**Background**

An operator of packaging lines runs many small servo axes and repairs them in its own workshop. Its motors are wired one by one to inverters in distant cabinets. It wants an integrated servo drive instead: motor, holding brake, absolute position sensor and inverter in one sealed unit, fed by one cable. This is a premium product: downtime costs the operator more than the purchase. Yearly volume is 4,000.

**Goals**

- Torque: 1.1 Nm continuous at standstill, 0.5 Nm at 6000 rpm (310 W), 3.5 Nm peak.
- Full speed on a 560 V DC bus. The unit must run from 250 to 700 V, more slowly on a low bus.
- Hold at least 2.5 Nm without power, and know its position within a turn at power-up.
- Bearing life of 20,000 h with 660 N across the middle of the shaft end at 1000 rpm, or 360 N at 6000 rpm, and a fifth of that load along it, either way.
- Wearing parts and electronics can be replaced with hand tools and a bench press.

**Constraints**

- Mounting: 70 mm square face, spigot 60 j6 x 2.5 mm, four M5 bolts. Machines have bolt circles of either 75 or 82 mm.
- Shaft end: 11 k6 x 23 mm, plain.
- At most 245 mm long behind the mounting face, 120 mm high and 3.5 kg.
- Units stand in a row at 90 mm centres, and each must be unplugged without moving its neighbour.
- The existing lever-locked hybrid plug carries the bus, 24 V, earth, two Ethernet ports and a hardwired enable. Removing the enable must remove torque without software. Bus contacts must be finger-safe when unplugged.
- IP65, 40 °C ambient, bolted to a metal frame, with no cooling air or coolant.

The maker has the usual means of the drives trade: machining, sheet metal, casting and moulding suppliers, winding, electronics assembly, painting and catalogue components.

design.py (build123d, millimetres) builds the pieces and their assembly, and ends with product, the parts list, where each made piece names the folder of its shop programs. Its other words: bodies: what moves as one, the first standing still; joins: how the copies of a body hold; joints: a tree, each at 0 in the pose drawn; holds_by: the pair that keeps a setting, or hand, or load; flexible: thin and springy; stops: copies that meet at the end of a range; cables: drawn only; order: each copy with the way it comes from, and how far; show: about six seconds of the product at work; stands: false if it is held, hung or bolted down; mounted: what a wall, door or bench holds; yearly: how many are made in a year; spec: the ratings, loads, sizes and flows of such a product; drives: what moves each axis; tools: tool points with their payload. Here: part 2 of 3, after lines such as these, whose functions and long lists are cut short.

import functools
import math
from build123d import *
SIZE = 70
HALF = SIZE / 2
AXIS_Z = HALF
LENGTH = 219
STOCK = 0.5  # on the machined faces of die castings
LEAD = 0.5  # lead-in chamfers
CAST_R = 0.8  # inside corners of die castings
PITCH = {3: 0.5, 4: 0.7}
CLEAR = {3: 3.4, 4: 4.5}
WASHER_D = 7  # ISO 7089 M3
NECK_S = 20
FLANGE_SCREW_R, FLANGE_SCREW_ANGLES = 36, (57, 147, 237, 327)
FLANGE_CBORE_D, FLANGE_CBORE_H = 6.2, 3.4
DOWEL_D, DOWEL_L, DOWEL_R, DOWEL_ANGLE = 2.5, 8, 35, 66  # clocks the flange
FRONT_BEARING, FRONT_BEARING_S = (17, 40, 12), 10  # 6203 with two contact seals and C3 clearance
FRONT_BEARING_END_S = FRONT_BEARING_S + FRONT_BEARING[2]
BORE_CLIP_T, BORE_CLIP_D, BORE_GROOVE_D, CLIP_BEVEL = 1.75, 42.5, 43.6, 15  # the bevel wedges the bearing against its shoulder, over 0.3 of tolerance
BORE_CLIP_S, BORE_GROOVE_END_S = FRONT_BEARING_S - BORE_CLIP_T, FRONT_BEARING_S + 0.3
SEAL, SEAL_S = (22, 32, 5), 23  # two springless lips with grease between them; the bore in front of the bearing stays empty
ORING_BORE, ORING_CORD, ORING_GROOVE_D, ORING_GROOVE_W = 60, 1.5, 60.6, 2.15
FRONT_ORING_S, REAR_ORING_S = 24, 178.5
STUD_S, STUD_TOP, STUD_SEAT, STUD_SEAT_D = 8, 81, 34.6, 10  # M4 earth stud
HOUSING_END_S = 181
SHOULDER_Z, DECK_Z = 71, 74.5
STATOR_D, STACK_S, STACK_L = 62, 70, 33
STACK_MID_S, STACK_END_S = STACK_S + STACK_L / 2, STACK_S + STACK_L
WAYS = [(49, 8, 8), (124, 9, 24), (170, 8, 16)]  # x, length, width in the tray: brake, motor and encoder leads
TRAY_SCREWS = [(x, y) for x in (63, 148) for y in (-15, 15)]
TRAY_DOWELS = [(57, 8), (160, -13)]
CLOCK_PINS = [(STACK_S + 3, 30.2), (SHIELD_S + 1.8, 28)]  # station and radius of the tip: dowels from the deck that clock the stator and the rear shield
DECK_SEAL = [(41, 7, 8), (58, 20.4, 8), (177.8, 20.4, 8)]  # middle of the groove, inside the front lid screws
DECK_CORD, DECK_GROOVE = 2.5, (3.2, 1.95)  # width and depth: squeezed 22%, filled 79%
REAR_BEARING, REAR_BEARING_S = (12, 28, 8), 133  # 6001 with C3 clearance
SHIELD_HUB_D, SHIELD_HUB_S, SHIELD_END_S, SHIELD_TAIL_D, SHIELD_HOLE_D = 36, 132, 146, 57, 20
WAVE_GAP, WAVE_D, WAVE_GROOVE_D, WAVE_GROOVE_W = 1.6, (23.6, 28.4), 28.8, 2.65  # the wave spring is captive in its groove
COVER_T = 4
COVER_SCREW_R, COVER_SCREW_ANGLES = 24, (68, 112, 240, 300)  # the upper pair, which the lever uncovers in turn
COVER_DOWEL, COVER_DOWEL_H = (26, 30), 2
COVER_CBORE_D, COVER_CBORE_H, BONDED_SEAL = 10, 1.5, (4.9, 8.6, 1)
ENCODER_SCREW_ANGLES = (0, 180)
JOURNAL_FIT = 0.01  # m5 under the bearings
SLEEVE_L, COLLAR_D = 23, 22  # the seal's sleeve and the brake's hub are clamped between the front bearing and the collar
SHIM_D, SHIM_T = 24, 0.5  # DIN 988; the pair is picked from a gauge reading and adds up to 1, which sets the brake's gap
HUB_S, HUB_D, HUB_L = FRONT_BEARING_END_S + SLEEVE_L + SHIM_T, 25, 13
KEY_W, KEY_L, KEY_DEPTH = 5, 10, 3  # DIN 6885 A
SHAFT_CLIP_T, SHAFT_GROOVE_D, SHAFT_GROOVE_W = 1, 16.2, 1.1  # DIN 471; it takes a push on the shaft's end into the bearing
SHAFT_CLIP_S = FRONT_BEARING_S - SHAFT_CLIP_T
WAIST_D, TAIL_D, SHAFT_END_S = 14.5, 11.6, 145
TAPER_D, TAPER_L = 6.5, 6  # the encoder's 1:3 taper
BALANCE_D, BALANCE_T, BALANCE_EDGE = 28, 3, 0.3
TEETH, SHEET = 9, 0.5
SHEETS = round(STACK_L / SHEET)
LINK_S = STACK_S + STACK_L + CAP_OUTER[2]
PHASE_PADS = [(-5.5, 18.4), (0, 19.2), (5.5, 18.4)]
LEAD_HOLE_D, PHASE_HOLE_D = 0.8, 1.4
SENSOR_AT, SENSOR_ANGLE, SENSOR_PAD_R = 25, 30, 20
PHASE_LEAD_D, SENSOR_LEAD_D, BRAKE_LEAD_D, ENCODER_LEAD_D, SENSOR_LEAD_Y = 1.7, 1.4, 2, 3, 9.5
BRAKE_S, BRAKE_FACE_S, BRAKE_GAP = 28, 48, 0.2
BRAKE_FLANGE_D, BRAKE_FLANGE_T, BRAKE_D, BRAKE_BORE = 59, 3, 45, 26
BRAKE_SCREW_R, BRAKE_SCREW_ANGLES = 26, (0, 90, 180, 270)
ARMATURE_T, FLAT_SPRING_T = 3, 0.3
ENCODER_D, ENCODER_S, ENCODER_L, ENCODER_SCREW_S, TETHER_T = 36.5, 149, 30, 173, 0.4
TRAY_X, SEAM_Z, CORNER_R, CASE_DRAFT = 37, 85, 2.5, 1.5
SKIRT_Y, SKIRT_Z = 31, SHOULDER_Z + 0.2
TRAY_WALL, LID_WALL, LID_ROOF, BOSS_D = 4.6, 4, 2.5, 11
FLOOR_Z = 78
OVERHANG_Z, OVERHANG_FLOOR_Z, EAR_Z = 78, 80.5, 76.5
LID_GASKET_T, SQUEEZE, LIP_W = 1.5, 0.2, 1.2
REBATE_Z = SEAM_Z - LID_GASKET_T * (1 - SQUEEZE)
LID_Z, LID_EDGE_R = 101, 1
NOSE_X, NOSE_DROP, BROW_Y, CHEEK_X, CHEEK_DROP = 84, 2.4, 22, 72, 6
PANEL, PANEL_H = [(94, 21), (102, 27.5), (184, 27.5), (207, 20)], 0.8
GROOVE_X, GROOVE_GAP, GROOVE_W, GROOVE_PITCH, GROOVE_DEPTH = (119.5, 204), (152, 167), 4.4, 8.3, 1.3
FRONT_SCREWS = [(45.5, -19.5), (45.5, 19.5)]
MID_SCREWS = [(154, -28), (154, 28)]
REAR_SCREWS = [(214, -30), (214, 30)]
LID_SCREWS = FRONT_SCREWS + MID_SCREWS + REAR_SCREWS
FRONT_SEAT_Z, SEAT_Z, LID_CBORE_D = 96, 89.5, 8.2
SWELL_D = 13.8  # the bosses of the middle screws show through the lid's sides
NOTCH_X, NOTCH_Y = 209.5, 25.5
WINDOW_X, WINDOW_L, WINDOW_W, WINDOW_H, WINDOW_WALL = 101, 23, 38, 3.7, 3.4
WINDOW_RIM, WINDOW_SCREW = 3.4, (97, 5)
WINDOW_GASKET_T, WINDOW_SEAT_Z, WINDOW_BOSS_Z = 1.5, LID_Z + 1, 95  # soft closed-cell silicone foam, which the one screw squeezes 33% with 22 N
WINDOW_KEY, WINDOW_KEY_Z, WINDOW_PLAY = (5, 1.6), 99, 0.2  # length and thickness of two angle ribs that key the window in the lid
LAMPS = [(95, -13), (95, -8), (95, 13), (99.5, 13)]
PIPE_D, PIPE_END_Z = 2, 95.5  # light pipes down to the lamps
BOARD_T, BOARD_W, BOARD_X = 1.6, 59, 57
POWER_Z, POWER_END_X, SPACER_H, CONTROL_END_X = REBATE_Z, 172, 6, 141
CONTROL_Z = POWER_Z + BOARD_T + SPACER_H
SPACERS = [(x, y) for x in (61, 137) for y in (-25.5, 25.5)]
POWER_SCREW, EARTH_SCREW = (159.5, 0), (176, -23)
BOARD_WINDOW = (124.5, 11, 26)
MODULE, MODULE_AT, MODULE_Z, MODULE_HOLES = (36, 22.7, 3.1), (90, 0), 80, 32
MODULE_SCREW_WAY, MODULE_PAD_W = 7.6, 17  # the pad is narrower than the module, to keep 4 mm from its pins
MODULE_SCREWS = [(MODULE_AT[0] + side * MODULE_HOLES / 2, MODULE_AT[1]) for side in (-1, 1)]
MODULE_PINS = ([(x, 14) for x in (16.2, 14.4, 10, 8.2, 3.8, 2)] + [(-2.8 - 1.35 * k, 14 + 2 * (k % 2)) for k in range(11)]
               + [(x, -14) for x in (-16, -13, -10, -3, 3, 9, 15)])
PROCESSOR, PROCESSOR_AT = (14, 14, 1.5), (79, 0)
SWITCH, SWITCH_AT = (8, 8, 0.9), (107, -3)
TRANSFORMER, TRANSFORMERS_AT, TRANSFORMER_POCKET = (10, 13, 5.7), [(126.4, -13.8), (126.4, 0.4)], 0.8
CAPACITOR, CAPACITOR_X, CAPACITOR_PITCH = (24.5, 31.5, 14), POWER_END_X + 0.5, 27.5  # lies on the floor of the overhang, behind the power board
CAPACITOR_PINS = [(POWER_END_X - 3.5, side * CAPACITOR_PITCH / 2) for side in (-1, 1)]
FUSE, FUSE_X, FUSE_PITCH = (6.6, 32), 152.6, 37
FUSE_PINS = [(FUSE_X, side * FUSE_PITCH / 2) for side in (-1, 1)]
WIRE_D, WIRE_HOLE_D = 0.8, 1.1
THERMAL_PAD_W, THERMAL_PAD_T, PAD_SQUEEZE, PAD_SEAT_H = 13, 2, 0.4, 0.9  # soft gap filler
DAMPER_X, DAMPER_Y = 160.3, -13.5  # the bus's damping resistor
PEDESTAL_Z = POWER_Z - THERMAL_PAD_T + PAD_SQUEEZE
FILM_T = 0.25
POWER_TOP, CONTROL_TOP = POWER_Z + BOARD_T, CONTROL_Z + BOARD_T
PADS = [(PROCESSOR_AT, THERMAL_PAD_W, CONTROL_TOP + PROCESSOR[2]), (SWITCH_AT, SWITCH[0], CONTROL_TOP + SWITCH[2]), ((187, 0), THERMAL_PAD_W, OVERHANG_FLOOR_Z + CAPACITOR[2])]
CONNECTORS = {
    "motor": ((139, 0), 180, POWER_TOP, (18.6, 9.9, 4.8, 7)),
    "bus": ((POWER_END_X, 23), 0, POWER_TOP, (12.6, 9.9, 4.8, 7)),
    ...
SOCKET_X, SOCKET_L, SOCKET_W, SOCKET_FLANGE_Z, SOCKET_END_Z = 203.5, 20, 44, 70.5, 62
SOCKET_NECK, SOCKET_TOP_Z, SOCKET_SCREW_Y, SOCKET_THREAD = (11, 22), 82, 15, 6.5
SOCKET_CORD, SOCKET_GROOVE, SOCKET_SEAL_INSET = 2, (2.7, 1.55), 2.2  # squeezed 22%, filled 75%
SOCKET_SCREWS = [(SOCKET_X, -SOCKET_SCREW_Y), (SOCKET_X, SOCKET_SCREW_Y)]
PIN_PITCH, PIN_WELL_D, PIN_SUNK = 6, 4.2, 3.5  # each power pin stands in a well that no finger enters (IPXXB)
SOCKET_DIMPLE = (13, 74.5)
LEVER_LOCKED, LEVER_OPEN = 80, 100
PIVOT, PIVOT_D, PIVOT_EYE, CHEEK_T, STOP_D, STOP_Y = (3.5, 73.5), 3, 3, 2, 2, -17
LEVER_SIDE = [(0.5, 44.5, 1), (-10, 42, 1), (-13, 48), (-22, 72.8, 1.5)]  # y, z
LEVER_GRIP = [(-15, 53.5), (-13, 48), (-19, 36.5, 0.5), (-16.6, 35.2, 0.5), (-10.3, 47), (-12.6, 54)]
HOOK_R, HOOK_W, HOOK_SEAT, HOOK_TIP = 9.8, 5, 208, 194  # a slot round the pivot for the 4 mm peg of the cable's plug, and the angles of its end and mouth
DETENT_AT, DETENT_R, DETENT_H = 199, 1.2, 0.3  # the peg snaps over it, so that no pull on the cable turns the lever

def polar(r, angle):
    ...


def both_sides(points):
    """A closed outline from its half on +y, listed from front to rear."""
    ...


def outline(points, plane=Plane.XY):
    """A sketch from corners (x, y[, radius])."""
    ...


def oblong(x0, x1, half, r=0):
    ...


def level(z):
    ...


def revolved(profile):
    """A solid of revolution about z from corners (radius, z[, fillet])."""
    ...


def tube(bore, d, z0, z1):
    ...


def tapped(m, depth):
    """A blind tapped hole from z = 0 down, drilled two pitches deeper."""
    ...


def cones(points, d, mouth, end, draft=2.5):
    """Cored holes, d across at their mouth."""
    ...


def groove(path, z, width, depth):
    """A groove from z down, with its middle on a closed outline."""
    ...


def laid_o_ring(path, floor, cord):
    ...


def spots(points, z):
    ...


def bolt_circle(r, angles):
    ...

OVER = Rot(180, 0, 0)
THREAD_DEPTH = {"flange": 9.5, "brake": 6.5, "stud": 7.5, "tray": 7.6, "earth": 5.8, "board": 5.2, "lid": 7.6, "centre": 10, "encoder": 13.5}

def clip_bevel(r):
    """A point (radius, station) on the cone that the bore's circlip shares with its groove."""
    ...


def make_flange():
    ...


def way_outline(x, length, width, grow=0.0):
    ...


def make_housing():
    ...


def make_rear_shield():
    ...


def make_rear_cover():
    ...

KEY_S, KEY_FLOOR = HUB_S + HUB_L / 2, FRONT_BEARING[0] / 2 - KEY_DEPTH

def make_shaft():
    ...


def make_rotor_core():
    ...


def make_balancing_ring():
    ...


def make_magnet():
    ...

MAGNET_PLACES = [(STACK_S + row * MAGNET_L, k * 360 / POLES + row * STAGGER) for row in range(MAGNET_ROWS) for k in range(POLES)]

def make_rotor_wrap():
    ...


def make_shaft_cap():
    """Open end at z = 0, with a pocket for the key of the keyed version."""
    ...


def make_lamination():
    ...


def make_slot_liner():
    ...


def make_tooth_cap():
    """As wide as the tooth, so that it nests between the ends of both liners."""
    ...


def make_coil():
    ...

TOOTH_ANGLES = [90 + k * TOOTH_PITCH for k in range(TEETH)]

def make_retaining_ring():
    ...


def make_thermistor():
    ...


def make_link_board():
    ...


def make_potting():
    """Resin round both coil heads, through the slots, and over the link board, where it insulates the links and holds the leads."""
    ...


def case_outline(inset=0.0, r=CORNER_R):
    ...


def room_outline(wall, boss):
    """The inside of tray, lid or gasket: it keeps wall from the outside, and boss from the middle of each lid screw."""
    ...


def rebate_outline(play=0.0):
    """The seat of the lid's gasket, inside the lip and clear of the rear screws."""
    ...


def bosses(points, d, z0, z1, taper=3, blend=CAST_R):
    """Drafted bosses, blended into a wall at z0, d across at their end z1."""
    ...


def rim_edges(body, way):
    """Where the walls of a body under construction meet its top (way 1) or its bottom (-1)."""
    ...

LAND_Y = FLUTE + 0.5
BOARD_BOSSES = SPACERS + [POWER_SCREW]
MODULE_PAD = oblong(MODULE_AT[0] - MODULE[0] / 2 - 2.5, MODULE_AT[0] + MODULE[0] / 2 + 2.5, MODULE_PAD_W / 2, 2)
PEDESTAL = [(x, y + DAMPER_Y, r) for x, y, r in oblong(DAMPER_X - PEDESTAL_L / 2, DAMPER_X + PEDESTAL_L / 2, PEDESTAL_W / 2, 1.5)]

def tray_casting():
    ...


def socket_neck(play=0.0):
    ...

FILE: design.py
def make_tray():
    with BuildPart() as part:
        add(tray_casting())
        extrude(outline(oblong(0, 2 * LENGTH, SIZE), level(SEAM_Z)), 1, mode=Mode.SUBTRACT)
        extrude(outline(oblong(0, 2 * LENGTH, SIZE), level(SKIRT_Z)), -1, mode=Mode.SUBTRACT)
        extrude(outline(oblong(0, LENGTH, LAND_Y + 0.2), level(DECK_Z)), -1, mode=Mode.SUBTRACT)
        extrude(outline(rebate_outline(), level(REBATE_Z)), SEAM_Z - REBATE_Z, mode=Mode.SUBTRACT)
        extrude(outline(MODULE_PAD, level(MODULE_Z)), 1, mode=Mode.SUBTRACT)
        extrude(outline(PEDESTAL, level(PEDESTAL_Z)), 1, mode=Mode.SUBTRACT)
        for d, points in ((CLEAR[4], TRAY_SCREWS), (CLEAR[3], SOCKET_SCREWS), (DOWEL_D + 0.1, TRAY_DOWELS), (3, MODULE_SCREWS), (4, FRONT_SCREWS + REAR_SCREWS)):
            with Locations(*points):
                add(tube(0, d, SHOULDER_Z, SEAM_Z), mode=Mode.SUBTRACT)
        with Locations(*spots(MID_SCREWS, REBATE_Z)):
            add(tapped(4, THREAD_DEPTH["lid"]), mode=Mode.SUBTRACT)
        with Locations((*EARTH_SCREW, POWER_Z)):
            add(tapped(4, THREAD_DEPTH["earth"]), mode=Mode.SUBTRACT)
        with Locations(*spots(BOARD_BOSSES, POWER_Z)):
            add(tapped(3, THREAD_DEPTH["board"]), mode=Mode.SUBTRACT)
    return part.part


def nose(top, drop, end, rise=0.0):
    """What lies above a nose that falls by drop from end to the lid's front. With rise, it runs out through the top instead of blending in."""
    with BuildSketch(Plane.XZ) as sketch:
        with BuildLine():
            arc = TangentArc((end, top + rise), (TRAY_X - 2, top - drop * ((end - TRAY_X + 2) / (end - TRAY_X)) ** 2), tangent=(-1, 0))
            Polyline(arc @ 1, (TRAY_X - 2, top + 5), (end, top + 5), arc @ 0)
        make_face()
    return sketch.sketch


def cheeks(top, y):
    """The two lower bands beside the brow of the nose."""
    with BuildPart() as part:
        extrude(nose(top, CHEEK_DROP, CHEEK_X + 6, 0.1), HALF + 2, both=True)
        extrude(outline([(-y - 2, top - 8), (y + 2, top - 8), (y - 1.2, top + 6), (1.2 - y, top + 6)], Plane.YZ), LENGTH, mode=Mode.SUBTRACT)
    return part.part


def window_outline(inset=0.0, r=2):
    return oblong(WINDOW_X - WINDOW_L / 2 + inset, WINDOW_X + WINDOW_L / 2 - inset, WINDOW_W / 2 - inset, r)


def pad_outline(pad, play=0.0, r=1):
    (x, y), width, _ = pad
    return [(px, py + y, r) for px, py, r in oblong(x - width / 2 - play, x + width / 2 + play, width / 2 + play, r)]


def window_openings():
    """Two openings under the window. The bridge between them takes its screw and the switch's pad."""
    (x0, y0, _), (x1, _, _), (_, y1, _), _ = window_outline(WINDOW_RIM)
    (_, y), ((pad_x, pad_y, _), *_) = WINDOW_SCREW, pad_outline(PADS[1], 2.6)
    return [[(x0, y0, 1), (x1, y0, 1), (x1, pad_y, 1), (pad_x, pad_y, 3), (pad_x, y - 4, 1), (x0, y - 4, 1)], [(x0, y + 4, 1), (x1, y + 4, 1), (x1, y1, 1), (x0, y1, 1)]]


@functools.cache
def lid_casting():
    bottom, ceiling = SEAM_Z - STOCK, LID_Z - LID_ROOF
    with BuildPart() as part:
        extrude(outline(case_outline(), level(bottom)), LID_Z - bottom, taper=CASE_DRAFT)
        extrude(nose(LID_Z, NOSE_DROP, NOSE_X), HALF + 2, both=True, mode=Mode.SUBTRACT)
        add(cheeks(LID_Z, BROW_Y), mode=Mode.SUBTRACT)
        fillet(rim_edges(part, 1), LID_EDGE_R)
        with Locations(*MID_SCREWS):
            add(revolved([(0, SEAM_Z + 1), (SWELL_D / 2, SEAM_Z + 1), (SWELL_D / 2 - 0.13, LID_Z - LID_EDGE_R), (SWELL_D / 2 - 1.1, LID_Z - 0.2), (0, LID_Z - 0.2)]))
        # raised panel with five cooling grooves, the middle three broken by a flat
        extrude(outline(both_sides(PANEL), level(LID_Z)), PANEL_H, taper=65)
        extrude(outline(window_outline(-1), level(LID_Z)), PANEL_H, taper=-20, mode=Mode.SUBTRACT)
        with BuildSketch(level(LID_Z + PANEL_H)):
            for k in range(-2, 3):
                for x0, x1 in [GROOVE_X] if abs(k) == 2 else [(GROOVE_X[0], GROOVE_GAP[0]), (GROOVE_GAP[1], GROOVE_X[1])]:
                    with Locations(((x0 + x1) / 2, k * GROOVE_PITCH)):
                        SlotOverall(x1 - x0, GROOVE_W)
        extrude(amount=-GROOVE_DEPTH, taper=40, mode=Mode.SUBTRACT)
        with Locations(*MID_SCREWS):
            add(revolved([(0, LID_Z), (6, LID_Z), (7.2, LID_Z + 1), (0, LID_Z + 1)]), mode=Mode.SUBTRACT)
        # inside
        with BuildPart(mode=Mode.PRIVATE) as room:
            extrude(outline(room_outline(LID_WALL, BOSS_D / 2), level(bottom)), ceiling - bottom, taper=2.5)
            extrude(nose(ceiling, NOSE_DROP, NOSE_X), HALF, both=True, mode=Mode.SUBTRACT)
            fillet(rim_edges(room, 1), CAST_R)
            add(cheeks(ceiling, BROW_Y - LID_ROOF), mode=Mode.SUBTRACT)
        add(room.part, mode=Mode.SUBTRACT)
        for pad in PADS:
            rim = pad[2] + THERMAL_PAD_T - PAD_SQUEEZE - PAD_SEAT_H
            extrude(outline(pad_outline(pad, 2.4, 2.5), level(ceiling + 0.5)), rim - ceiling - 0.5, taper=8)
            extrude(outline(pad_outline(pad, 0.25), level(rim)), PAD_SEAT_H, taper=8, mode=Mode.SUBTRACT)
        (x, low), (_, high) = TRANSFORMERS_AT
        pocket = oblong(x - TRANSFORMER[0] / 2 - 1, x + TRANSFORMER[0] / 2 + 1, (high - low + TRANSFORMER[1]) / 2 + 1, 2)
        extrude(outline([(px, py + (low + high) / 2, r) for px, py, r in pocket], level(ceiling)), TRANSFORMER_POCKET, taper=30, mode=Mode.SUBTRACT)
        for opening in window_openings():
            extrude(outline(opening, level(ceiling)), LID_ROOF, mode=Mode.SUBTRACT)
        add(cones([WINDOW_SCREW], 7, ceiling + 0.5, WINDOW_BOSS_Z, 3))
        # seats of the six screws
        add(cones(FRONT_SCREWS, CLEAR[4] - 0.4, bottom, FRONT_SEAT_Z - 1.5, 3), mode=Mode.SUBTRACT)
        for points, seat in ((FRONT_SCREWS, FRONT_SEAT_Z), (MID_SCREWS, SEAT_Z)):
            with Locations(*points):
                add(revolved([(0, seat), (LID_CBORE_D / 2 - 0.2, seat), (LID_CBORE_D / 2 + 0.3, LID_Z + 1), (0, LID_Z + 1)]), mode=Mode.SUBTRACT)
        for side in (-1, 1):
            notch = [(NOTCH_X + 0.4, side * SIZE), (NOTCH_X + 0.4, side * (NOTCH_Y + 0.4), 4), (LENGTH + 9, side * (NOTCH_Y + 0.4)), (LENGTH + 9, side * SIZE)]
            extrude(outline(notch, level(SEAT_Z)), LID_Z - SEAT_Z, dir=(0, 0, 1), taper=-2, mode=Mode.SUBTRACT)
    return part.part


def make_lid():
    with BuildPart() as part:
        add(lid_casting())
        extrude(outline(oblong(0, 2 * LENGTH, SIZE), level(SEAM_Z)), -1, mode=Mode.SUBTRACT)
        for d, points in ((CLEAR[4], LID_SCREWS), (3, [WINDOW_SCREW])):
            with Locations(*points):
                add(tube(0, d, SEAM_Z, LID_Z), mode=Mode.SUBTRACT)
    return part.part


WINDOW_TOP_Z = LID_Z + WINDOW_H


@functools.cache
def make_window():
    rim, ceiling = WINDOW_SEAT_Z, WINDOW_TOP_Z - WINDOW_WALL
    with BuildPart() as part:
        extrude(outline(window_outline(), level(rim)), WINDOW_TOP_Z - rim, taper=3)
        fillet(part.edges().group_by(Axis.Z)[-1], 0.6)
        # inside the gasket it is thick enough to press all four corners down from the one screw
        extrude(outline(window_outline(WINDOW_RIM + WINDOW_PLAY / 2, 1), level(rim)), ceiling - rim, taper=3)
        add(cones([WINDOW_SCREW], 6.4, ceiling, LID_Z, 3))
        x, y, _ = window_outline(WINDOW_RIM + WINDOW_PLAY)[2]
        length, t = WINDOW_KEY
        angle = [(x, y, 1), (x - length, y, 0.4), (x - length, y - t, 0.4), (x - t, y - t, 0.4), (x - t, y - length, 0.4), (x, y - length, 0.4)]
        for side in (-1, 1):
            extrude(outline([(px, side * py, r) for px, py, r in angle][::side], level(ceiling)), WINDOW_KEY_Z - ceiling, taper=1)
        add(bosses(LAMPS, PIPE_D - 0.3, ceiling, PIPE_END_Z, 1, 0.45))
        with Locations(*spots(LAMPS, WINDOW_TOP_Z)):
            add(revolved([(0, 0), (1.4, 0), (1.2, 0.8, 0.7), (0, 0.8)]))
        with Locations(WINDOW_SCREW):
            add(tube(0, CLEAR[3], LID_Z, WINDOW_TOP_Z), mode=Mode.SUBTRACT)
    return part.part


# ---- Flat pieces. The power board is waisted between the lid's bosses, with a notch for the encoder's lead and a wing for the bus header
POWER_SIDE = [(BOARD_X, BOARD_W / 2, 1), (146.5, BOARD_W / 2, 1), (146.5, 21, 2)]
POWER_NOTCH = [(POWER_END_X, 7, 1), (WAYS[2][0] - 5, 7, 2)]
POWER_OUTLINE = [*both_sides(POWER_SIDE + [(POWER_END_X, 21, 4)] + POWER_NOTCH)[:8], (POWER_END_X, BOARD_W / 2, 1), (161, BOARD_W / 2, 1), (161, 21, 2), *POWER_SIDE[::-1]]
# Thickness, outline, cut-outs and round holes (diameter, places)
FLATS = {
    "lid gasket": (LID_GASKET_T, rebate_outline(0.2), [room_outline(TRAY_WALL, BOSS_D / 2)], [(CLEAR[4], FRONT_SCREWS + MID_SCREWS)]),
    "window gasket": (WINDOW_GASKET_T, window_outline(0.2), [window_outline(WINDOW_RIM, 1)], []),
    "thermal pad": (THERMAL_PAD_T, pad_outline(((0, 0), THERMAL_PAD_W, 0)), [], []),
    "switch pad": (THERMAL_PAD_T, pad_outline(((0, 0), SWITCH[0], 0)), [], []),
    "insulating sheet": (FILM_T, both_sides([(112, MODULE_PAD_W / 2 + 0.5, 1), (69, MODULE_PAD_W / 2 + 0.5, 1), (69, 20, 1), (143, 20, 1), (143, 10, 1), (POWER_SCREW[0] - 6, 10, 1)]),
                         [way_outline(*WAYS[1], 1.5)], []),
    "barrier sheet": (FILM_T, both_sides([(BOARD_X, 21.5, 1), (65, 21.5, 2), (65, BOARD_W / 2, 1), (133, BOARD_W / 2, 1), (133, 21.5, 2), (CONTROL_END_X, 21.5, 1)]), [], []),
    "power board": (BOARD_T, POWER_OUTLINE, [way_outline(*BOARD_WINDOW)],
                    [(3.2, BOARD_BOSSES), (MODULE_SCREW_WAY, MODULE_SCREWS), (LEAD_HOLE_D, [(MODULE_AT[0] + x, MODULE_AT[1] + y) for x, y in MODULE_PINS]), (WIRE_HOLE_D, CAPACITOR_PINS + FUSE_PINS)]),
    "control board": (BOARD_T, oblong(BOARD_X, CONTROL_END_X, BOARD_W / 2, 1), [], [(3.2, SPACERS)]),
}


def flat(name):
    thickness, edge, cutouts, holes = FLATS[name]
    with BuildPart() as part:
        extrude(outline(edge), thickness)
        for cutout in cutouts:
            extrude(outline(cutout), thickness, mode=Mode.SUBTRACT)
        for d, points in holes:
            with Locations(*points):
                Hole(d / 2)
    return part.part


def make_lid_gasket():
    return flat("lid gasket")


def make_window_gasket():
    return flat("window gasket")


def make_thermal_pad():
    return flat("thermal pad")


def make_switch_pad():
    return flat("switch pad")


def make_insulating_sheet():
    return flat("insulating sheet")


def make_barrier_sheet():
    """Under the control board, between its low voltages and the live parts of the power board."""
    return flat("barrier sheet")


def make_power_board():
    return flat("power board")


def make_control_board():
    return flat("control board")


# ---- Bought units
def make_brake_body():
    """Coil and magnets lie between the two pole rings of its face."""
    length = BRAKE_FACE_S - BRAKE_S
    with BuildPart() as part:
        add(revolved([(BRAKE_BORE / 2, 0), (BRAKE_FLANGE_D / 2 - 0.3, 0), (BRAKE_FLANGE_D / 2 - 0.02, 0.3), (BRAKE_FLANGE_D / 2 - 0.02, BRAKE_FLANGE_T), (BRAKE_D / 2, BRAKE_FLANGE_T),
                      (BRAKE_D / 2, length), (BRAKE_BORE / 2, length)]))
        add(tube(BRAKE_BORE + 7, BRAKE_D - 5, length - 2, length), mode=Mode.SUBTRACT)
        with Locations(*bolt_circle(BRAKE_SCREW_R, BRAKE_SCREW_ANGLES)):
            Hole(CLEAR[3] / 2)
    return part.part


def make_brake_armature():
    """Armature ring, flat spring and keyed hub, from the hub's front face."""
    face = BRAKE_FACE_S + BRAKE_GAP - HUB_S
    spring, length = face + ARMATURE_T, HUB_L
    with BuildPart() as part:
        add(tube(BRAKE_BORE + 2, BRAKE_D, face, spring))
        add(tube(BRAKE_BORE - 3, BRAKE_D - 3, spring, spring + FLAT_SPRING_T))
        add(tube(BRAKE_BORE - 3, BRAKE_BORE + 6, spring + FLAT_SPRING_T, spring + 2.5))
        add(tube(FRONT_BEARING[0] + JOURNAL_FIT + 0.02, HUB_D, 0, length))
        with Locations(*spots(bolt_circle(19, (30, 150, 270)), spring)):
            add(tube(0, 4, 0, 1.3))
        with Locations((0, FRONT_BEARING[0] / 2, length / 2)):
            Box(KEY_W + 0.03, 4.6, length, mode=Mode.SUBTRACT)
    return part.part


def make_encoder_body():
    """With its spring plate, whose two cranked arms reach forward to the rear shield."""
    reach, crank, t = COVER_SCREW_R + 3, SHIELD_END_S - ENCODER_S, TETHER_T
    arm = [(10, 0), (17, 0), (20, crank + t), (reach, crank + t), (reach, crank), (19.8, crank), (16.8, -t), (10, -t)]
    with BuildPart() as part:
        add(revolved([(4.1, 0), (ENCODER_D / 2, 0, 0.5), (ENCODER_D / 2, 12), (ENCODER_D / 2 - 0.4, 12), (ENCODER_D / 2 - 0.4, ENCODER_L, 1.5), (4.1, ENCODER_L)]))
        add(tube(18, 30, -t, 0))
        for side in (-1, 1):
            extrude(outline([(side * x, z) for x, z in arm], Plane.XZ), 4, both=True)
        with Locations(*bolt_circle(COVER_SCREW_R, ENCODER_SCREW_ANGLES)):
            Hole(CLEAR[3] / 2)
        with Locations((0, ENCODER_D / 2 - 1, WAYS[2][0] - ENCODER_S)):
            Box(11, 4, 7)
    return part.part


def make_encoder_shaft():
    cone = ENCODER_S - SHAFT_END_S - 2
    return revolved([(1.65, -TAPER_L), (TAPER_D / 2 - TAPER_L / 6, -TAPER_L), (TAPER_D / 2 + cone / 6, cone), (4, cone), (4, ENCODER_SCREW_S - SHAFT_END_S), (1.65, ENCODER_SCREW_S - SHAFT_END_S)])


SOCKET_SEAL = oblong(SOCKET_X - SOCKET_L / 2 + SOCKET_SEAL_INSET, SOCKET_X + SOCKET_L / 2 - SOCKET_SEAL_INSET, SOCKET_W / 2 - SOCKET_SEAL_INSET, 5)


def on_lever(r, angle):
    return tuple(a + b for a, b in zip(PIVOT, polar(r, angle)))


def make_socket():
    """Three shrouded power pins and two signal inserts in a collar; pivots and a stop for the lever at both ends."""
    x0, x1, half = SOCKET_X - SOCKET_L / 2, SOCKET_X + SOCKET_L / 2, SOCKET_W / 2
    (y0, z0, _), (y1, z1) = LEVER_SIDE[-1], on_lever(HOOK_R + HOOK_W / 2, HOOK_TIP)
    slope = (z1 - z0) / (y1 - y0)
    stop = (STOP_Y, z0 + slope * (STOP_Y - y0) + STOP_D / 2 * math.hypot(1, slope))
    with BuildPart() as part:
        extrude(outline(oblong(x0, x1, half, 1.5), level(SOCKET_FLANGE_Z)), OVERHANG_Z - SOCKET_FLANGE_Z)
        extrude(outline(socket_neck(), level(OVERHANG_Z)), SOCKET_TOP_Z - OVERHANG_Z)
        extrude(outline(oblong(x0 + 1.5, x1 - 1.5, half - 2.5, 2.5), level(SOCKET_END_Z)), SOCKET_FLANGE_Z - SOCKET_END_Z)
        extrude(outline(oblong(x0 + 3, x1 - 3, half - 4, 1.2), level(SOCKET_END_Z)), 7.5, mode=Mode.SUBTRACT)
        with Locations((SOCKET_X + 3, 2.4 - half, SOCKET_END_Z)):
            Box(4, 1.4, 2 * (SOCKET_FLANGE_Z - SOCKET_END_Z), mode=Mode.SUBTRACT)
        extrude(outline(oblong(SOCKET_X - PIN_PITCH / 2, SOCKET_X + PIN_PITCH / 2, 1.5 * PIN_PITCH, 2), level(SOCKET_END_Z)), 8)
        with Locations(*[(SOCKET_X, k * PIN_PITCH, SOCKET_END_Z) for k in (-1, 0, 1)]):
            add(tube(0, PIN_WELL_D, 0, 7.5), mode=Mode.SUBTRACT)
            add(tube(0, 2, PIN_SUNK, 8))
        with BuildSketch(Plane.YZ.offset(x1)):
            with Locations(SOCKET_DIMPLE):
                Circle(1.2)
        extrude(amount=-0.6, mode=Mode.SUBTRACT)
        with Locations(*[(SOCKET_X, y, SOCKET_END_Z + 5) for y in (-13, 13)]):
            Box(10, 5, 6)
        with BuildSketch(Plane.YZ.offset(SOCKET_X)):
            with Locations(PIVOT):
                Circle(PIVOT_D / 2)
            with Locations(stop):
                Circle(STOP_D / 2)
        extrude(amount=SOCKET_L / 2 + 0.2 + CHEEK_T, both=True)
        add(groove(SOCKET_SEAL, OVERHANG_Z, *SOCKET_GROOVE), mode=Mode.SUBTRACT)
        with Locations(*SOCKET_SCREWS):
            add(tube(0, 3, OVERHANG_Z - SOCKET_THREAD, OVERHANG_Z), mode=Mode.SUBTRACT)
    return part.part


def make_socket_lever():
    inside, top = SOCKET_L / 2 + 0.2, PIVOT[1] + PIVOT_EYE
    middle = Plane.YZ.offset(SOCKET_X)
    (y0, z0), (y1, z1, _) = LEVER_GRIP[1:3]
    inner, outer, (cos, sin) = HOOK_R - HOOK_W / 2, HOOK_R + HOOK_W / 2, polar(1, LEVER_OPEN)
    heel = (PIVOT[0] + PIVOT_EYE, PIVOT[1] + (OVERHANG_Z - PIVOT[1] - PIVOT_EYE * sin) / cos)  # meets the tray when the lever is open
    with BuildPart() as part:
        with BuildSketch(middle):
            add(outline([heel, *LEVER_SIDE, on_lever(outer, HOOK_TIP), on_lever(inner, HOOK_TIP), (PIVOT[0] - inner, top, 1), (heel[0], top, PIVOT_EYE)]))
            with BuildLine():
                hook = CenterArc(PIVOT, HOOK_R, HOOK_SEAT, -60)
            SlotArc(hook, HOOK_W, mode=Mode.SUBTRACT)
            with Locations(on_lever(outer - DETENT_H + DETENT_R, DETENT_AT)):
                Circle(DETENT_R)
            with Locations(PIVOT):
                Circle(PIVOT_D / 2 + 0.05, mode=Mode.SUBTRACT)
        extrude(amount=inside + CHEEK_T, both=True)
        extrude(outline(oblong(-SIZE, SIZE, LID_Z), middle), inside, both=True, mode=Mode.SUBTRACT)
        extrude(outline(LEVER_GRIP, middle), inside + CHEEK_T, both=True)
        with BuildSketch(Plane((SOCKET_X, (y0 + y1) / 2, (z0 + z1) / 2), x_dir=(1, 0, 0), z_dir=(0, z1 - z0, y0 - y1))):
            RectangleRounded(16, 8, 1)
        extrude(amount=-0.5, mode=Mode.SUBTRACT)
    return part.part


def make_power_module():
    length, width, height = MODULE
    with BuildPart() as part:
        extrude(outline(oblong(-length / 2, length / 2, width / 2, 0.8)), height)
        for x, y in MODULE_PINS:
            with Locations((x, y / 2, height / 2)):
                Box(0.5, abs(y) + 0.4, 0.4)
            with Locations((x, y, height / 2)):
                Box(0.5, 0.4, POWER_TOP + 0.8 - MODULE_Z - height / 2, align=(Align.CENTER, Align.CENTER, Align.MIN))
        with GridLocations(MODULE_HOLES, 0, 2, 1):
            Hole(1.6)
    return part.part


def make_processor():
    length, width, height = PROCESSOR
    with BuildPart() as part:
        extrude(outline(oblong(-length / 2, length / 2, width / 2, 0.3)), height, taper=8)
        for x, y in ((length + 2, width - 1.7), (length - 1.7, width + 2)):
            Box(x, y, 0.2, align=(Align.CENTER, Align.CENTER, Align.MIN))
    return part.part


def make_ethernet_switch():
    with BuildPart() as part:
        Box(*SWITCH, align=(Align.CENTER, Align.CENTER, Align.MIN))
    return part.part


def bent_lead(x, y, z, reach, angle):
    """A wire that comes in level at height z from that side, and turns down through the power board at x, y."""
    r, end = WIRE_D / 2, POWER_Z - 1
    with BuildPart() as part:
        with BuildLine(Plane.XZ) as path:
            FilletPolyline((reach, z), (0, z), (0, end), radius=1)
        with BuildSketch(level(end)):
            Circle(r)
        sweep(path=path.line)
    return Pos(x, y) * Rot(0, 0, angle) * part.part


def make_bus_capacitor():
    depth, length, height = CAPACITOR
    with BuildPart() as part:
        extrude(outline(oblong(CAPACITOR_X, CAPACITOR_X + depth, length / 2, 0.8), level(OVERHANG_FLOOR_Z)), height)
        for x, y in CAPACITOR_PINS:
            add(bent_lead(x, y, OVERHANG_FLOOR_Z + height / 2, CAPACITOR_X - x + 1, 0))
    return part.part


def make_bus_fuse():
    (d, length), z = FUSE, POWER_TOP + FUSE[0] / 2
    with BuildPart() as part:
        with Locations((FUSE_X, 0, z)):
            Cylinder(d / 2, length, rotation=(90, 0, 0))
        for x, y in FUSE_PINS:
            add(bent_lead(x, y, z, (FUSE_PITCH - length) / 2 + 1, -math.copysign(90, y)))
    return part.part


def plug_section(width, height, play):
    """Across the mouth; the cut corner keys the plug."""
    y, low, high = width / 2 - 0.6 - play, 0.5 + play, height - 0.6 - play
    return [(-y, low), (y - 1, low), (y, low + 1), (y, high), (-y, high)]


def header(name):
    width, depth, height, _ = CONNECTORS[name][3]
    with BuildPart() as part:
        extrude(outline(oblong(-depth, 0, width / 2)), height)
        extrude(outline(plug_section(width, height, 0), Plane.YZ), 0.8 - depth, mode=Mode.SUBTRACT)
        extrude(outline(oblong(-2.4, -0.9, 1), level(height)), -1, mode=Mode.SUBTRACT)
    return part.part


def plug(name):
    width, depth, height, length = CONNECTORS[name][3]
    top = height - 0.65
    with BuildPart() as part:
        extrude(outline(oblong(0, length, width / 2 - 0.3, 0.3), level(0.3)), height - 0.3)
        extrude(outline(plug_section(width, height, 0.05), Plane.YZ), 0.85 - depth)
        extrude(outline([(-2.3, top), (-0.95, top), (-0.95, top + 0.4)], Plane.XZ), 0.9, both=True)
    return part.part


def connector_place(name):
    (x, y), angle, z, _ = CONNECTORS[name]
    return Pos(x, y, z) * Rot(0, 0, angle)


def plug_tail(name, across=0.0):
    """Where a lead enters its plug."""
    _, _, height, length = CONNECTORS[name][3]
    return [round(v, 2) for v in (connector_place(name) * Pos(length, across, height / 2 + 0.1)).position]


def grommet(way, *leads):
    """Sits in the tray's floor, with a collar above and a lip below, and grips each lead (diameter, y)."""
    with BuildPart() as part:
        extrude(outline(way_outline(*way), level(DECK_Z)), FLOOR_Z - DECK_Z)
        extrude(outline(way_outline(*way, 1.2), level(FLOOR_Z)), 1.2)
        extrude(outline(way_outline(*way, 0.7), level(DECK_Z)), -0.7, taper=55)
        for d, y in leads:
            with Locations((way[0], y)):
                add(tube(0, d, SHOULDER_Z, SEAM_Z), mode=Mode.SUBTRACT)
    return part.part


def make_brake_lead_grommet():
    return grommet(WAYS[0], (BRAKE_LEAD_D, 0))


def make_motor_lead_grommet():
    return grommet(WAYS[1], *[(PHASE_LEAD_D, y) for y, _ in PHASE_PADS], (SENSOR_LEAD_D, SENSOR_LEAD_Y))


def make_encoder_lead_grommet():
    return grommet(WAYS[2], (ENCODER_LEAD_D, 0))


def make_ring_lug():
    with BuildPart() as part:
        Cylinder(4, 0.8, align=(Align.CENTER, Align.CENTER, Align.MIN))
        extrude(outline(oblong(0, 11, 1.6)), 0.8)
        with Locations(Pos(0, 0, 1.7) * Rot(0, 90, 0)):
            add(tube(0, 3.2, 6, 11))
        Hole(2.15)
    return part.part


# ---- Standard parts
HEADS = {("ISO4762", 3): (5.5, 3, 0.3), ("ISO7045", 3): (5.6, 2.4, 1.3), ("ISO7045", 4): (8, 3.1, 1.7), ("ISO7380", 3): (5.7, 1.65, 1.3), ("ISO7380", 4): (7.6, 2.2, 1.8)}


@functools.cache
def screw(kind, m, length):
    d, height, edge = HEADS[kind, m]
    with BuildPart() as part:
        add(revolved([(0, -length), (0.39 * m, -length), (m / 2, 0.12 * m - length), (m / 2, 0), (d / 2, 0), (d / 2, height, edge), (0, height)]))
        with BuildSketch(level(height)):
            if kind == "ISO7045":
                Rectangle(m, 0.22 * m)
                Rectangle(0.22 * m, m)
            else:
                RegularPolygon((0.75 if kind == "ISO4762" else 0.63) * m / 2, 6, major_radius=False)
        extrude(amount=-0.55 * height, mode=Mode.SUBTRACT)
    return part.part


def make_nut():
    with BuildPart() as part:
        with BuildSketch():
            RegularPolygon(3.5, 6, major_radius=False)
        extrude(amount=3.2)
        add(revolved([(2, 0), (3.4, 0), (4.1, 0.45), (4.1, 2.75), (3.4, 3.2), (2, 3.2)]), mode=Mode.INTERSECT)
    return part.part


def rod(d, length):
    return revolved([(0, 0), (0.39 * d, 0), (d / 2, 0.12 * d), (d / 2, length - 0.12 * d), (0.39 * d, length), (0, length)])


def make_earth_stud():
    return revolved([(0, 0), (1.55, 0), (2, -0.5), (2, -17.5), (1.55, -18), (0, -18)])


def make_spacer():
    with BuildPart() as part:
        with BuildSketch():
            RegularPolygon(2.5, 6, major_radius=False)
        extrude(amount=SPACER_H)
        add(tube(0, 3, -6, 0))
        add(tube(0, 3, SPACER_H - 4.5, SPACER_H), mode=Mode.SUBTRACT)
    return part.part


def race(bearing):
    return bearing[0] + 0.32 * (bearing[1] - bearing[0])


def raceway(r, width):
    return [(r, 0.27 * width), (r - 0.2 * width, width / 2, 0.28 * width), (r, 0.73 * width)]


def inner_ring(bearing):
    bore, _, width = bearing
    return revolved([(bore / 2, 0, 0.3), (race(bearing) / 2, 0), *raceway(race(bearing) / 2, width), (race(bearing) / 2, width), (bore / 2, width, 0.3)])


def outer_ring(bearing):
    """With the balls and both seals, which lie a little below its faces."""
    (_, d, width), inner = bearing, race(bearing) / 2 + 0.05
    lip = d / 2 - 0.14 * (d - bearing[0])
    return revolved([(inner, 0.4), (lip, 0.4), (lip, 0), (d / 2, 0, 0.3), (d / 2, width, 0.3), (lip, width), (lip, width - 0.4), (inner, width - 0.4), *raceway(inner, width)[::-1]])


def circlip(root, edge, shift, lug, thickness):
    """A tapered ring between its groove's radius and its free edge, open toward +x, with an eye on each side of the gap."""
    eyes = bolt_circle(lug, (-14, 14))
    with BuildPart() as part:
        with BuildSketch():
            with Locations((0 if edge < root else shift, 0)):
                Circle(max(root, edge))
            with Locations((shift if edge < root else 0, 0)):
                Circle(min(root, edge), mode=Mode.SUBTRACT)
            with Locations(*eyes):
                Circle(abs(root - lug) - 0.2)
                Circle(0.37 * abs(root - lug), mode=Mode.SUBTRACT)
            Polygon((0, 0), polar(HALF, -5), polar(HALF, 5), align=None, mode=Mode.SUBTRACT)
        extrude(amount=thickness)
    return part.part


def make_bore_circlip():
    bevel = [(r, s - BORE_CLIP_S) for r, s in (clip_bevel(FRONT_BEARING[1] / 2), clip_bevel(BORE_GROOVE_D / 2))]
    with BuildPart() as part:
        add(circlip(BORE_CLIP_D / 2, 18.1, 0.7, 17.9, BORE_CLIP_T))
        add(revolved([*bevel, (BORE_GROOVE_D / 2, 0)]), mode=Mode.SUBTRACT)
    return part.part

def make_shaft_circlip():
    return circlip(SHAFT_GROOVE_D / 2, 9.9, -0.5, 10.3, SHAFT_CLIP_T)


def make_wave_spring():
    thickness, swing = 0.35, WAVE_GAP / 2 - 0.05
    edges = [Edge.make_spline([Vector(*polar(r, a), swing * math.cos(math.radians(3 * a))) for a in range(0, 360, 10)], periodic=True) for r in (d / 2 for d in WAVE_D)]
    with BuildPart() as part:
        add(Solid.extrude(Face.make_surface_from_curves(*edges), (0, 0, thickness)).translate((0, 0, (WAVE_GAP - thickness) / 2)))
    return part.part


def make_shaft_seal():
    bore, d, width = SEAL
    return revolved([(bore / 2 - 0.35, 2), (bore / 2 - 0.35, 1), (bore / 2 + 0.6, 0), (bore / 2 + 1.6, 0), (bore / 2 + 1.6, width / 2), (d / 2 - 1.5, width / 2), (d / 2 - 1.5, 0),
                     (d / 2 + 0.1, 0, 0.4), (d / 2 + 0.1, width), (bore / 2 - 0.2, width), (bore / 2 - 0.2, width - 0.5), (bore / 2 + 1.2, 3.9), (bore / 2 + 1.2, 3)])


def make_seal_sleeve():
    bore, r = FRONT_BEARING[0] / 2, SEAL[0] / 2
    return revolved([(bore, 0, 0.3), (r - LEAD, 0), (r, 1), (r, SLEEVE_L, 0.3), (bore, SLEEVE_L, 0.3)])


def make_o_ring():
    with BuildPart() as part:
        Torus((ORING_BORE + ORING_CORD) / 2, ORING_CORD / 2)
    return part.part


def make_key():
    with BuildPart() as part:
        with BuildSketch():
            SlotOverall(KEY_L, KEY_W)
        extrude(amount=KEY_W)
    return part.part


# ---- Places
AXIS = Plane((0, 0, AXIS_Z), x_dir=(0, 1, 0), z_dir=(1, 0, 0)).location
STUD_Z = AXIS_Z + STUD_SEAT


def on_axis(station, r=0.0, angle=0.0):
    return AXIS * Rot(0, 0, angle) * Pos(r, 0, station)


def at(point, z):
    return Pos(*point, z)


if __name__ == "__main__":
    lamination, cap, liner, coil, magnet, balance = make_lamination(), make_tooth_cap(), make_slot_liner(), make_coil(), make_magnet(), make_balancing_ring()
    o_ring, spacer, nut, dowel = make_o_ring(), make_spacer(), make_nut(), rod(DOWEL_D, DOWEL_L)
    washer_m3, washer_m4, lock_washer = tube(3.2, WASHER_D, 0, 0.5), tube(4.3, 9, 0, 0.8), tube(4.3, 8, 0, 0.5)
    shim, bonded_seal = tube(FRONT_BEARING[0] + 0.05, SHIM_D, 0, SHIM_T), tube(*BONDED_SEAL[:2], 0, BONDED_SEAL[2])
    cover_seat = HOUSING_END_S + COVER_T - COVER_CBORE_H
    assembly = Compound(children=[
        AXIS * make_housing(),  # Housing-1
        AXIS * make_flange(),  # Flange-1
        *[on_axis(FLANGE_CBORE_H, FLANGE_SCREW_R, a) * OVER * screw("ISO4762", 3, 25) for a in FLANGE_SCREW_ANGLES],  # Flange screw
        *[place * dowel for place in (on_axis(NECK_S - DOWEL_L / 2, DOWEL_R, DOWEL_ANGLE), *[at(p, DECK_Z - DOWEL_L / 2 - 1) for p in TRAY_DOWELS],
                                      *[Pos(x, 0, AXIS_Z + r) for x, r in CLOCK_PINS], AXIS * at(COVER_DOWEL, HOUSING_END_S + COVER_DOWEL_H - DOWEL_L))],  # Dowel
        *[on_axis(s) * o_ring for s in (FRONT_ORING_S, REAR_ORING_S)],  # O-ring
        on_axis(FRONT_BEARING_S) * outer_ring(FRONT_BEARING),  # Front bearing outer-1
        on_axis(FRONT_BEARING_S) * inner_ring(FRONT_BEARING),  # Front bearing inner-1
        on_axis(BORE_CLIP_S, angle=62) * make_bore_circlip(),  # Bore circlip-1
        on_axis(SEAL_S) * make_shaft_seal(),  # Shaft seal-1
        on_axis(FRONT_BEARING_END_S) * make_seal_sleeve(),  # Seal sleeve-1
        AXIS * make_shaft(),  # Shaft-1
        AXIS * Rot(0, 180, 0) * make_shaft_cap(),  # Shaft cap-1
        Pos(KEY_S, 0, AXIS_Z + KEY_FLOOR) * make_key(),  # Brake key-1
        on_axis(BRAKE_S) * make_brake_body(),  # Brake body-1
        on_axis(HUB_S) * make_brake_armature(),  # Brake armature-1
        *[on_axis(s) * shim for s in (HUB_S - SHIM_T, HUB_S + HUB_L)],  # Brake shim
        *[on_axis(BRAKE_S + BRAKE_FLANGE_T, BRAKE_SCREW_R, a) * screw("ISO4762", 3, 8) for a in BRAKE_SCREW_ANGLES],  # Brake screw
        on_axis(SHAFT_CLIP_S, angle=270) * make_shaft_circlip(),  # Shaft circlip-1
        *[on_axis(s) * balance for s in (STACK_S - BALANCE_T, STACK_END_S)],  # Balancing ring
        on_axis(STACK_S) * make_rotor_core(),  # Rotor core-1
        *[on_axis(s, angle=a) * magnet for s, a in MAGNET_PLACES],  # Magnet
        on_axis(STACK_S) * make_rotor_wrap(),  # Rotor wrap-1
        *[on_axis(STACK_S + k * SHEET, angle=a) * lamination for a in TOOTH_ANGLES for k in range(SHEETS)],  # Lamination
        *[place * cap for a in TOOTH_ANGLES for place in (on_axis(STACK_S, angle=a) * OVER, on_axis(STACK_END_S, angle=a))],  # Tooth cap
        *[on_axis(STACK_MID_S, angle=a) * side * liner for a in TOOTH_ANGLES for side in (Location(), OVER)],  # Slot liner
        *[on_axis(STACK_MID_S, angle=a) * coil for a in TOOTH_ANGLES],  # Coil
        *[place * make_retaining_ring() for place in (on_axis(STACK_S) * Rot(0, 180, 0), on_axis(STACK_END_S))],  # Retaining ring
        on_axis(LINK_S) * make_link_board(),  # Link board-1
        on_axis(LINK_S, SENSOR_AT, SENSOR_ANGLE) * make_thermistor(),  # Thermistor-1
        AXIS * make_potting(),  # Potting-1
        AXIS * make_rear_shield(),  # Rear shield-1
        on_axis(REAR_BEARING_S) * outer_ring(REAR_BEARING),  # Rear bearing outer-1
        on_axis(REAR_BEARING_S) * inner_ring(REAR_BEARING),  # Rear bearing inner-1
        on_axis(REAR_BEARING_S + REAR_BEARING[2]) * make_wave_spring(),  # Wave spring-1
        on_axis(ENCODER_S) * make_encoder_body(),  # Encoder body-1
        on_axis(SHAFT_END_S) * make_encoder_shaft(),  # Encoder shaft-1
        on_axis(ENCODER_SCREW_S) * screw("ISO4762", 3, 40),  # Encoder centre screw-1
        *[on_axis(SHIELD_END_S + TETHER_T, COVER_SCREW_R, a) * screw("ISO7380", 3, 6) for a in ENCODER_SCREW_ANGLES],  # Spring plate screw
        AXIS * make_rear_cover(),  # Rear cover-1
        *[on_axis(cover_seat, COVER_SCREW_R, a) * bonded_seal for a in COVER_SCREW_ANGLES],  # Cover sealing washer
        *[on_axis(cover_seat + BONDED_SEAL[2], COVER_SCREW_R, a) * screw("ISO7045", 4, 45) for a in COVER_SCREW_ANGLES],  # Cover screw
        Pos(STUD_S, 0, STUD_TOP) * make_earth_stud(),  # Earth stud-1
        *[Pos(STUD_S, 0, STUD_Z + z) * nut for z in (0, 4.8)],  # Earth nut
        *[Pos(STUD_S, 0, STUD_Z + z) * washer_m4 for z in (3.2, 4)],  # Earth washer
        Location() * laid_o_ring(both_sides(DECK_SEAL), DECK_Z - DECK_GROOVE[1], DECK_CORD),  # Deck O-ring-1
        Location() * make_tray(),  # Tray-1
        *[at(p, FLOOR_Z) * screw("ISO7380", 4, 10) for p in TRAY_SCREWS],  # Tray screw
        Location() * make_brake_lead_grommet(),  # Brake lead grommet-1
        Location() * make_motor_lead_grommet(),  # Motor lead grommet-1
        Location() * make_encoder_lead_grommet(),  # Encoder lead grommet-1
        Location() * laid_o_ring(SOCKET_SEAL, OVERHANG_Z - SOCKET_GROOVE[1], SOCKET_CORD),  # Socket O-ring-1
        Location() * make_socket(),  # Hybrid socket-1
        Location() * make_socket_lever(),  # Socket lever-1
        *[at(p, OVERHANG_FLOOR_Z) * screw("ISO7380", 3, 8) for p in SOCKET_SCREWS],  # Socket screw
        at(EARTH_SCREW, POWER_Z) * make_ring_lug(),  # Earth lug-1
        at(EARTH_SCREW, POWER_Z + 0.8) * lock_washer,  # Earth lock washer-1
        at(EARTH_SCREW, POWER_Z + 1.3) * screw("ISO7380", 4, 6),  # Earth screw-1
        Pos(0, 0, FLOOR_Z) * make_insulating_sheet(),  # Insulating sheet-1
        at(MODULE_AT, MODULE_Z) * make_power_module(),  # Power module-1
        *[at(p, MODULE_Z + MODULE[2]) * washer_m3 for p in MODULE_SCREWS],  # Module washer
        *[at(p, MODULE_Z + MODULE[2] + 0.5) * screw("ISO7380", 3, 8) for p in MODULE_SCREWS],  # Module screw
        Pos(0, 0, POWER_Z) * make_power_board(),  # Power board-1
        Location() * make_bus_capacitor(),  # Bus capacitor-1
        Location() * make_bus_fuse(),  # Bus fuse-1
        at(POWER_SCREW, POWER_TOP) * screw("ISO7380", 3, 6),  # Power board screw-1
        *[at(p, POWER_TOP) * spacer for p in SPACERS],  # Spacer
        Pos(0, 0, CONTROL_Z - FILM_T) * make_barrier_sheet(),  # Barrier sheet-1
        Pos(0, 0, CONTROL_Z) * make_control_board(),  # Control board-1
        *[at(p, CONTROL_TOP) * screw("ISO7380", 3, 5) for p in SPACERS],  # Control board screw
        at(PROCESSOR_AT, CONTROL_TOP) * make_processor(),  # Processor-1
        at(SWITCH_AT, CONTROL_TOP) * make_ethernet_switch(),  # Ethernet switch-1
        *[at(p, z) * make_thermal_pad() for p, _, z in PADS[::2]],  # Thermal pad
        at((DAMPER_X, DAMPER_Y), POWER_Z - THERMAL_PAD_T) * make_thermal_pad(),  # Thermal pad-3
        at(SWITCH_AT, PADS[1][2]) * make_switch_pad(),  # Switch pad-1
        connector_place("motor") * header("motor"),  # Motor header-1
        connector_place("motor") * plug("motor"),  # Motor plug-1
        connector_place("bus") * header("bus"),  # Bus header-1
        connector_place("bus") * plug("bus"),  # Bus plug-1
        connector_place("sensor") * header("sensor"),  # Sensor header-1
        connector_place("sensor") * plug("sensor"),  # Sensor plug-1
        connector_place("brake") * header("brake"),  # Brake header-1
        connector_place("brake") * plug("brake"),  # Brake plug-1
        connector_place("encoder") * header("encoder"),  # Encoder header-1
        connector_place("encoder") * plug("encoder"),  # Encoder plug-1
        connector_place("network") * header("network"),  # Network header-1
        connector_place("network") * plug("network"),  # Network plug-1
        Pos(0, 0, REBATE_Z) * make_lid_gasket(),  # Lid gasket-1
        Location() * make_lid(),  # Lid-1
        *[at(p, FRONT_SEAT_Z) * screw("ISO7380", 4, 20) for p in FRONT_SCREWS],  # Front lid screw
        *[at(p, SEAT_Z) * screw("ISO7380", 4, 12) for p in MID_SCREWS],  # Lid screw
        *[at(p, SEAT_Z) * screw("ISO7045", 4, 12) for p in REAR_SCREWS],  # Rear lid screw
        Pos(0, 0, LID_Z) * make_window_gasket(),  # Window gasket-1
        Location() * make_window(),  # Window-1
        at(WINDOW_SCREW, WINDOW_TOP_Z) * washer_m3,  # Window sealing washer-1
        at(WINDOW_SCREW, WINDOW_TOP_Z + 0.5) * screw("ISO7045", 3, 10),  # Window screw-1
    ])


# ---- The product
def made(name, material, finish, **more):
    return {name: {"folder": name.lower().replace(" ", "_"), "material": material, "finish": finish, **more}}


def standard(name):
    return {"bought": name, "finish": "zinc steel"}


def copies(name, count, first=1):
    return [f"{name}-{k}" for k in range(first, first + count)]


def put(what, way=None, travel=0, **more):
    return {"put": what if isinstance(what, list) else [what], **({"from": way, "travel": travel} if way else {}), **more}


def lead(d, colour, *points):
    return {"d": d, "finish": f"{colour} plastic", "through": [["frame", list(p), way] for p, way in points]}


FRONT, REAR, LEFT, RIGHT, UP, DOWN = [-1, 0, 0], [1, 0, 0], [0, 1, 0], [0, -1, 0], [0, 0, 1], [0, 0, -1]
A380, GLASS_NYLON, BLACK = "aluminium A380", "PA6-GF30 V0", "#141416 paint"
BRAKE = "permanent-magnet holding brake 24 V 10 W, 3 Nm"
ENCODER = "absolute optical encoder, single-turn, 128 sine periods, 7-12 V, taper shaft"
SOCKET = "hybrid socket 700 V 20 A with finger-safe power pins, Ethernet inserts, brass M3 bushes and locking lever, IP65"
PLUG_TYPES = {"motor": "3.0 mm pitch, 3 of 5 ways, 8.5 A", "bus": "3.0 mm pitch, 2 of 3 ways, 8.5 A", "sensor": "1.25 mm pitch, 3 ways, 1 A",
              "brake": "1.25 mm pitch, 2 ways, 1 A", "encoder": "1.25 mm pitch, 8 ways, 1 A", "network": "1.25 mm pitch, 12 ways, 1 A"}
GROMMETS = ["Brake lead grommet-1", "Motor lead grommet-1", "Encoder lead grommet-1"]
MAGNETS = copies("Magnet", len(MAGNET_PLACES))
ON_POWER, ON_CONTROL = ("Motor", "Bus", "Sensor"), ("Brake", "Encoder", "Network")


def tooth_steps(k):
    sheets, (front, rear), liners = copies("Lamination", SHEETS, k * SHEETS + 1), copies("Tooth cap", 2, 2 * k + 1), copies("Slot liner", 2, 2 * k + 1)
    return {"group": f"tooth {k + 1}", "steps": [
        put(sheets[0]), *[put(sheet, REAR, 2) for sheet in sheets[1:]],
        *[put(liner, [0, *polar(1, TOOTH_ANGLES[k] + side)], 10) for liner, side in zip(liners, (90, -90))],
        put(front, FRONT, 10), put(rear, REAR, 10), put(f"Coil-{k + 1}", in_place="wound")]}


def plug_step(name):
    return put(f"{name} plug-1", REAR if CONNECTORS[name.lower()][1] == 0 else FRONT, CONNECTORS[name.lower()][3][1])


LINK_BACK, MOTOR_WAY_X = LINK_S + BOARD_T, WAYS[1][0]
SENSOR_Y, SENSOR_Z = polar(SENSOR_PAD_R, SENSOR_ANGLE)

product = {
    "name": "Integrated servo motor, 70 mm flange",
    "yearly": 4000,
    "pieces": {
        **made("Housing", "aluminium 6063-T6", BLACK),
        **made("Flange", A380, "aluminium",
               threads=[{"male": False, "d": 4, "pitch": PITCH[4], "from": [0, STUD_SEAT, STUD_S], "to": [0, STUD_SEAT - THREAD_DEPTH["stud"], STUD_S]}]),
        **made("Rear shield", A380, "aluminium"),
        **made("Rear cover", A380, BLACK),
        **made("Tray", A380, "#1e1f22 paint"),
        **made("Lid", A380, "#7c7b77 paint"),
        **made("Window", "PC", "clear"),
        **made("Shaft", "steel C45", "steel"),
        **made("Shaft cap", "TPE", "#d9cf3a plastic"),
        **made("Rotor core", "alloy steel 42CrMo4", "steel"),
        **made("Balancing ring", "aluminium 6061-T6", "aluminium"),
        **made("Lamination", "electrical steel M400-50A", "steel"),
        **made("Tooth cap", GLASS_NYLON, "#e8e2cf plastic"),
        **made("Retaining ring", GLASS_NYLON, "#e8e2cf plastic"),
        **made("Slot liner", "PET", "white plastic"),
        **made("Link board", "FR4", "green plastic"),
        **made("Power board", "FR4", "green plastic"),
        **made("Control board", "FR4", "green plastic"),
        **made("Lid gasket", "rubber NBR", "black rubber"),
        **made("Window gasket", "foam", "#5d8054 rubber"),
        **made("Thermal pad", "silicone", "#7fa6c9 rubber"),
        **made("Switch pad", "silicone", "#7fa6c9 rubber"),
        **made("Insulating sheet", "PET", "white plastic"),
        **made("Barrier sheet", "PET", "white plastic"),
        "Coil": {"bought": "enamelled copper wire 0.4 mm, class H, 128 turns wound on the tooth", "material": "copper", "finish": "copper", "grams": 15},
        "Potting": {"bought": "two-part epoxy potting resin, class H", "material": "epoxy", "finish": "#5a3020 plastic", "grams": 54},
        "Thermistor": {"bought": "PTC thermistor bead 130 C", "material": "epoxy", "finish": "blue plastic", "grams": 0.1},
        "Magnet": {"bought": "NdFeB N42UH arc magnet R11.55 x R14.75 x 16.5, 56 degrees", "material": "neodymium", "finish": "nickel", "grams": 5.1},
        "Rotor wrap": {"bought": "aramid cord in epoxy, wound over the magnets", "material": "aramid cord", "finish": "#c9a23a plastic", "grams": 1.3},
        **{f"Front bearing {ring}": {"bought": "BEARING 6203 C3", "material": "bearing steel 100Cr6", "finish": "steel"} for ring in ("outer", "inner")},
        **{f"Rear bearing {ring}": {"bought": "BEARING 6001 C3", "material": "bearing steel 100Cr6", "finish": "steel"} for ring in ("outer", "inner")},
        "Bore circlip": {"bought": "bevelled circlip for a 40 bore, 1.75 thick, 15 degrees, stainless", "material": "stainless spring steel 301", "finish": "blackened steel", "flexible": True},
        "Shaft circlip": {"bought": "circlip DIN 471 17 x 1, stainless", "material": "stainless spring steel 301", "finish": "steel", "flexible": True},
        "Wave spring": {"bought": "bearing preload wave spring 28.4 x 23.6 x 0.35, free height 2.4, 43 N at 1.6", "material": "spring steel", "finish": "blackened steel", "flexible": True},
        "Shaft seal": {"bought": "radial shaft seal 22 x 32 x 5 FKM, twin lip, springless, greased for life", "material": "rubber FKM", "finish": "#5b3a2a rubber", "grams": 3},
        "Seal sleeve": {"bought": "hardened sleeve IR 17 x 22 x 23, plunge-ground, bore 0 to -0.008", "material": "bearing steel 100Cr6", "finish": "steel"},
        "O-ring": {"bought": "ORING 60x1.5"},
        "Deck O-ring": {"bought": "O-ring 102 x 2.5 FKM, laid in a shaped groove", "material": "rubber FKM", "finish": "black rubber"},
        "Socket O-ring": {"bought": "O-ring 30 x 2 NBR, laid in a shaped groove", "material": "rubber NBR", "finish": "black rubber"},
        "Brake shim": {"bought": "shim ring DIN 988 17 x 24 x 0.5, graded in steps of 0.05", "material": "spring steel", "finish": "steel"},
        "Brake key": {"bought": "parallel key DIN 6885 A 5 x 5 x 10", "material": "steel C45", "finish": "steel"},
        "Brake body": {"bought": BRAKE, "material": "steel", "finish": "zinc steel", "grams": 215},
        "Brake armature": {"bought": BRAKE, "material": "steel", "finish": "blackened steel", "grams": 58},
        "Encoder body": {"bought": ENCODER, "material": "aluminium", "finish": "#2b4f8e plastic", "grams": 60},
        "Encoder shaft": {"bought": ENCODER, "material": "stainless steel 303", "finish": "steel", "grams": 10},
        "Hybrid socket": {"bought": SOCKET, "material": "PA6-GF30 V0", "finish": "#2a2b2f plastic", "grams": 30,
                          "threads": [{"male": False, "d": 3, "pitch": 0.5, "from": [x, y, OVERHANG_Z], "to": [x, y, OVERHANG_Z - SOCKET_THREAD]} for x, y in SOCKET_SCREWS]},
        "Socket lever": {"bought": SOCKET, "material": "PA6-GF30 V0", "finish": "#18181a plastic", "grams": 6},
        "Power module": {"bought": "IGBT inverter module 1200 V 10 A with gate drivers and thermistor, DIP 36 x 23", "material": "epoxy", "finish": "black plastic", "grams": 7},
        "Processor": {"bought": "microcontroller STM32F407VGT7, 3.3 V, 105 C, LQFP-100", "material": "epoxy", "finish": "black plastic", "grams": 0.7},
        "Ethernet switch": {"bought": "Ethernet switch LAN9303i, 3.3 V 0.65 W, industrial grade, QFN-56", "material": "epoxy", "finish": "black plastic", "grams": 0.2},
        "Bus capacitor": {"bought": "DC-link film capacitor 4 uF 900 V, 105 C, 14 x 24.5 x 31.5", "material": "PP", "finish": "#2b4f8e plastic", "grams": 13},
        "Bus fuse": {"bought": "solder-in fuse 8 A 1000 V DC, 6.3 x 32, in a shrink sleeve", "material": "ceramic", "finish": "white plastic", "grams": 3},
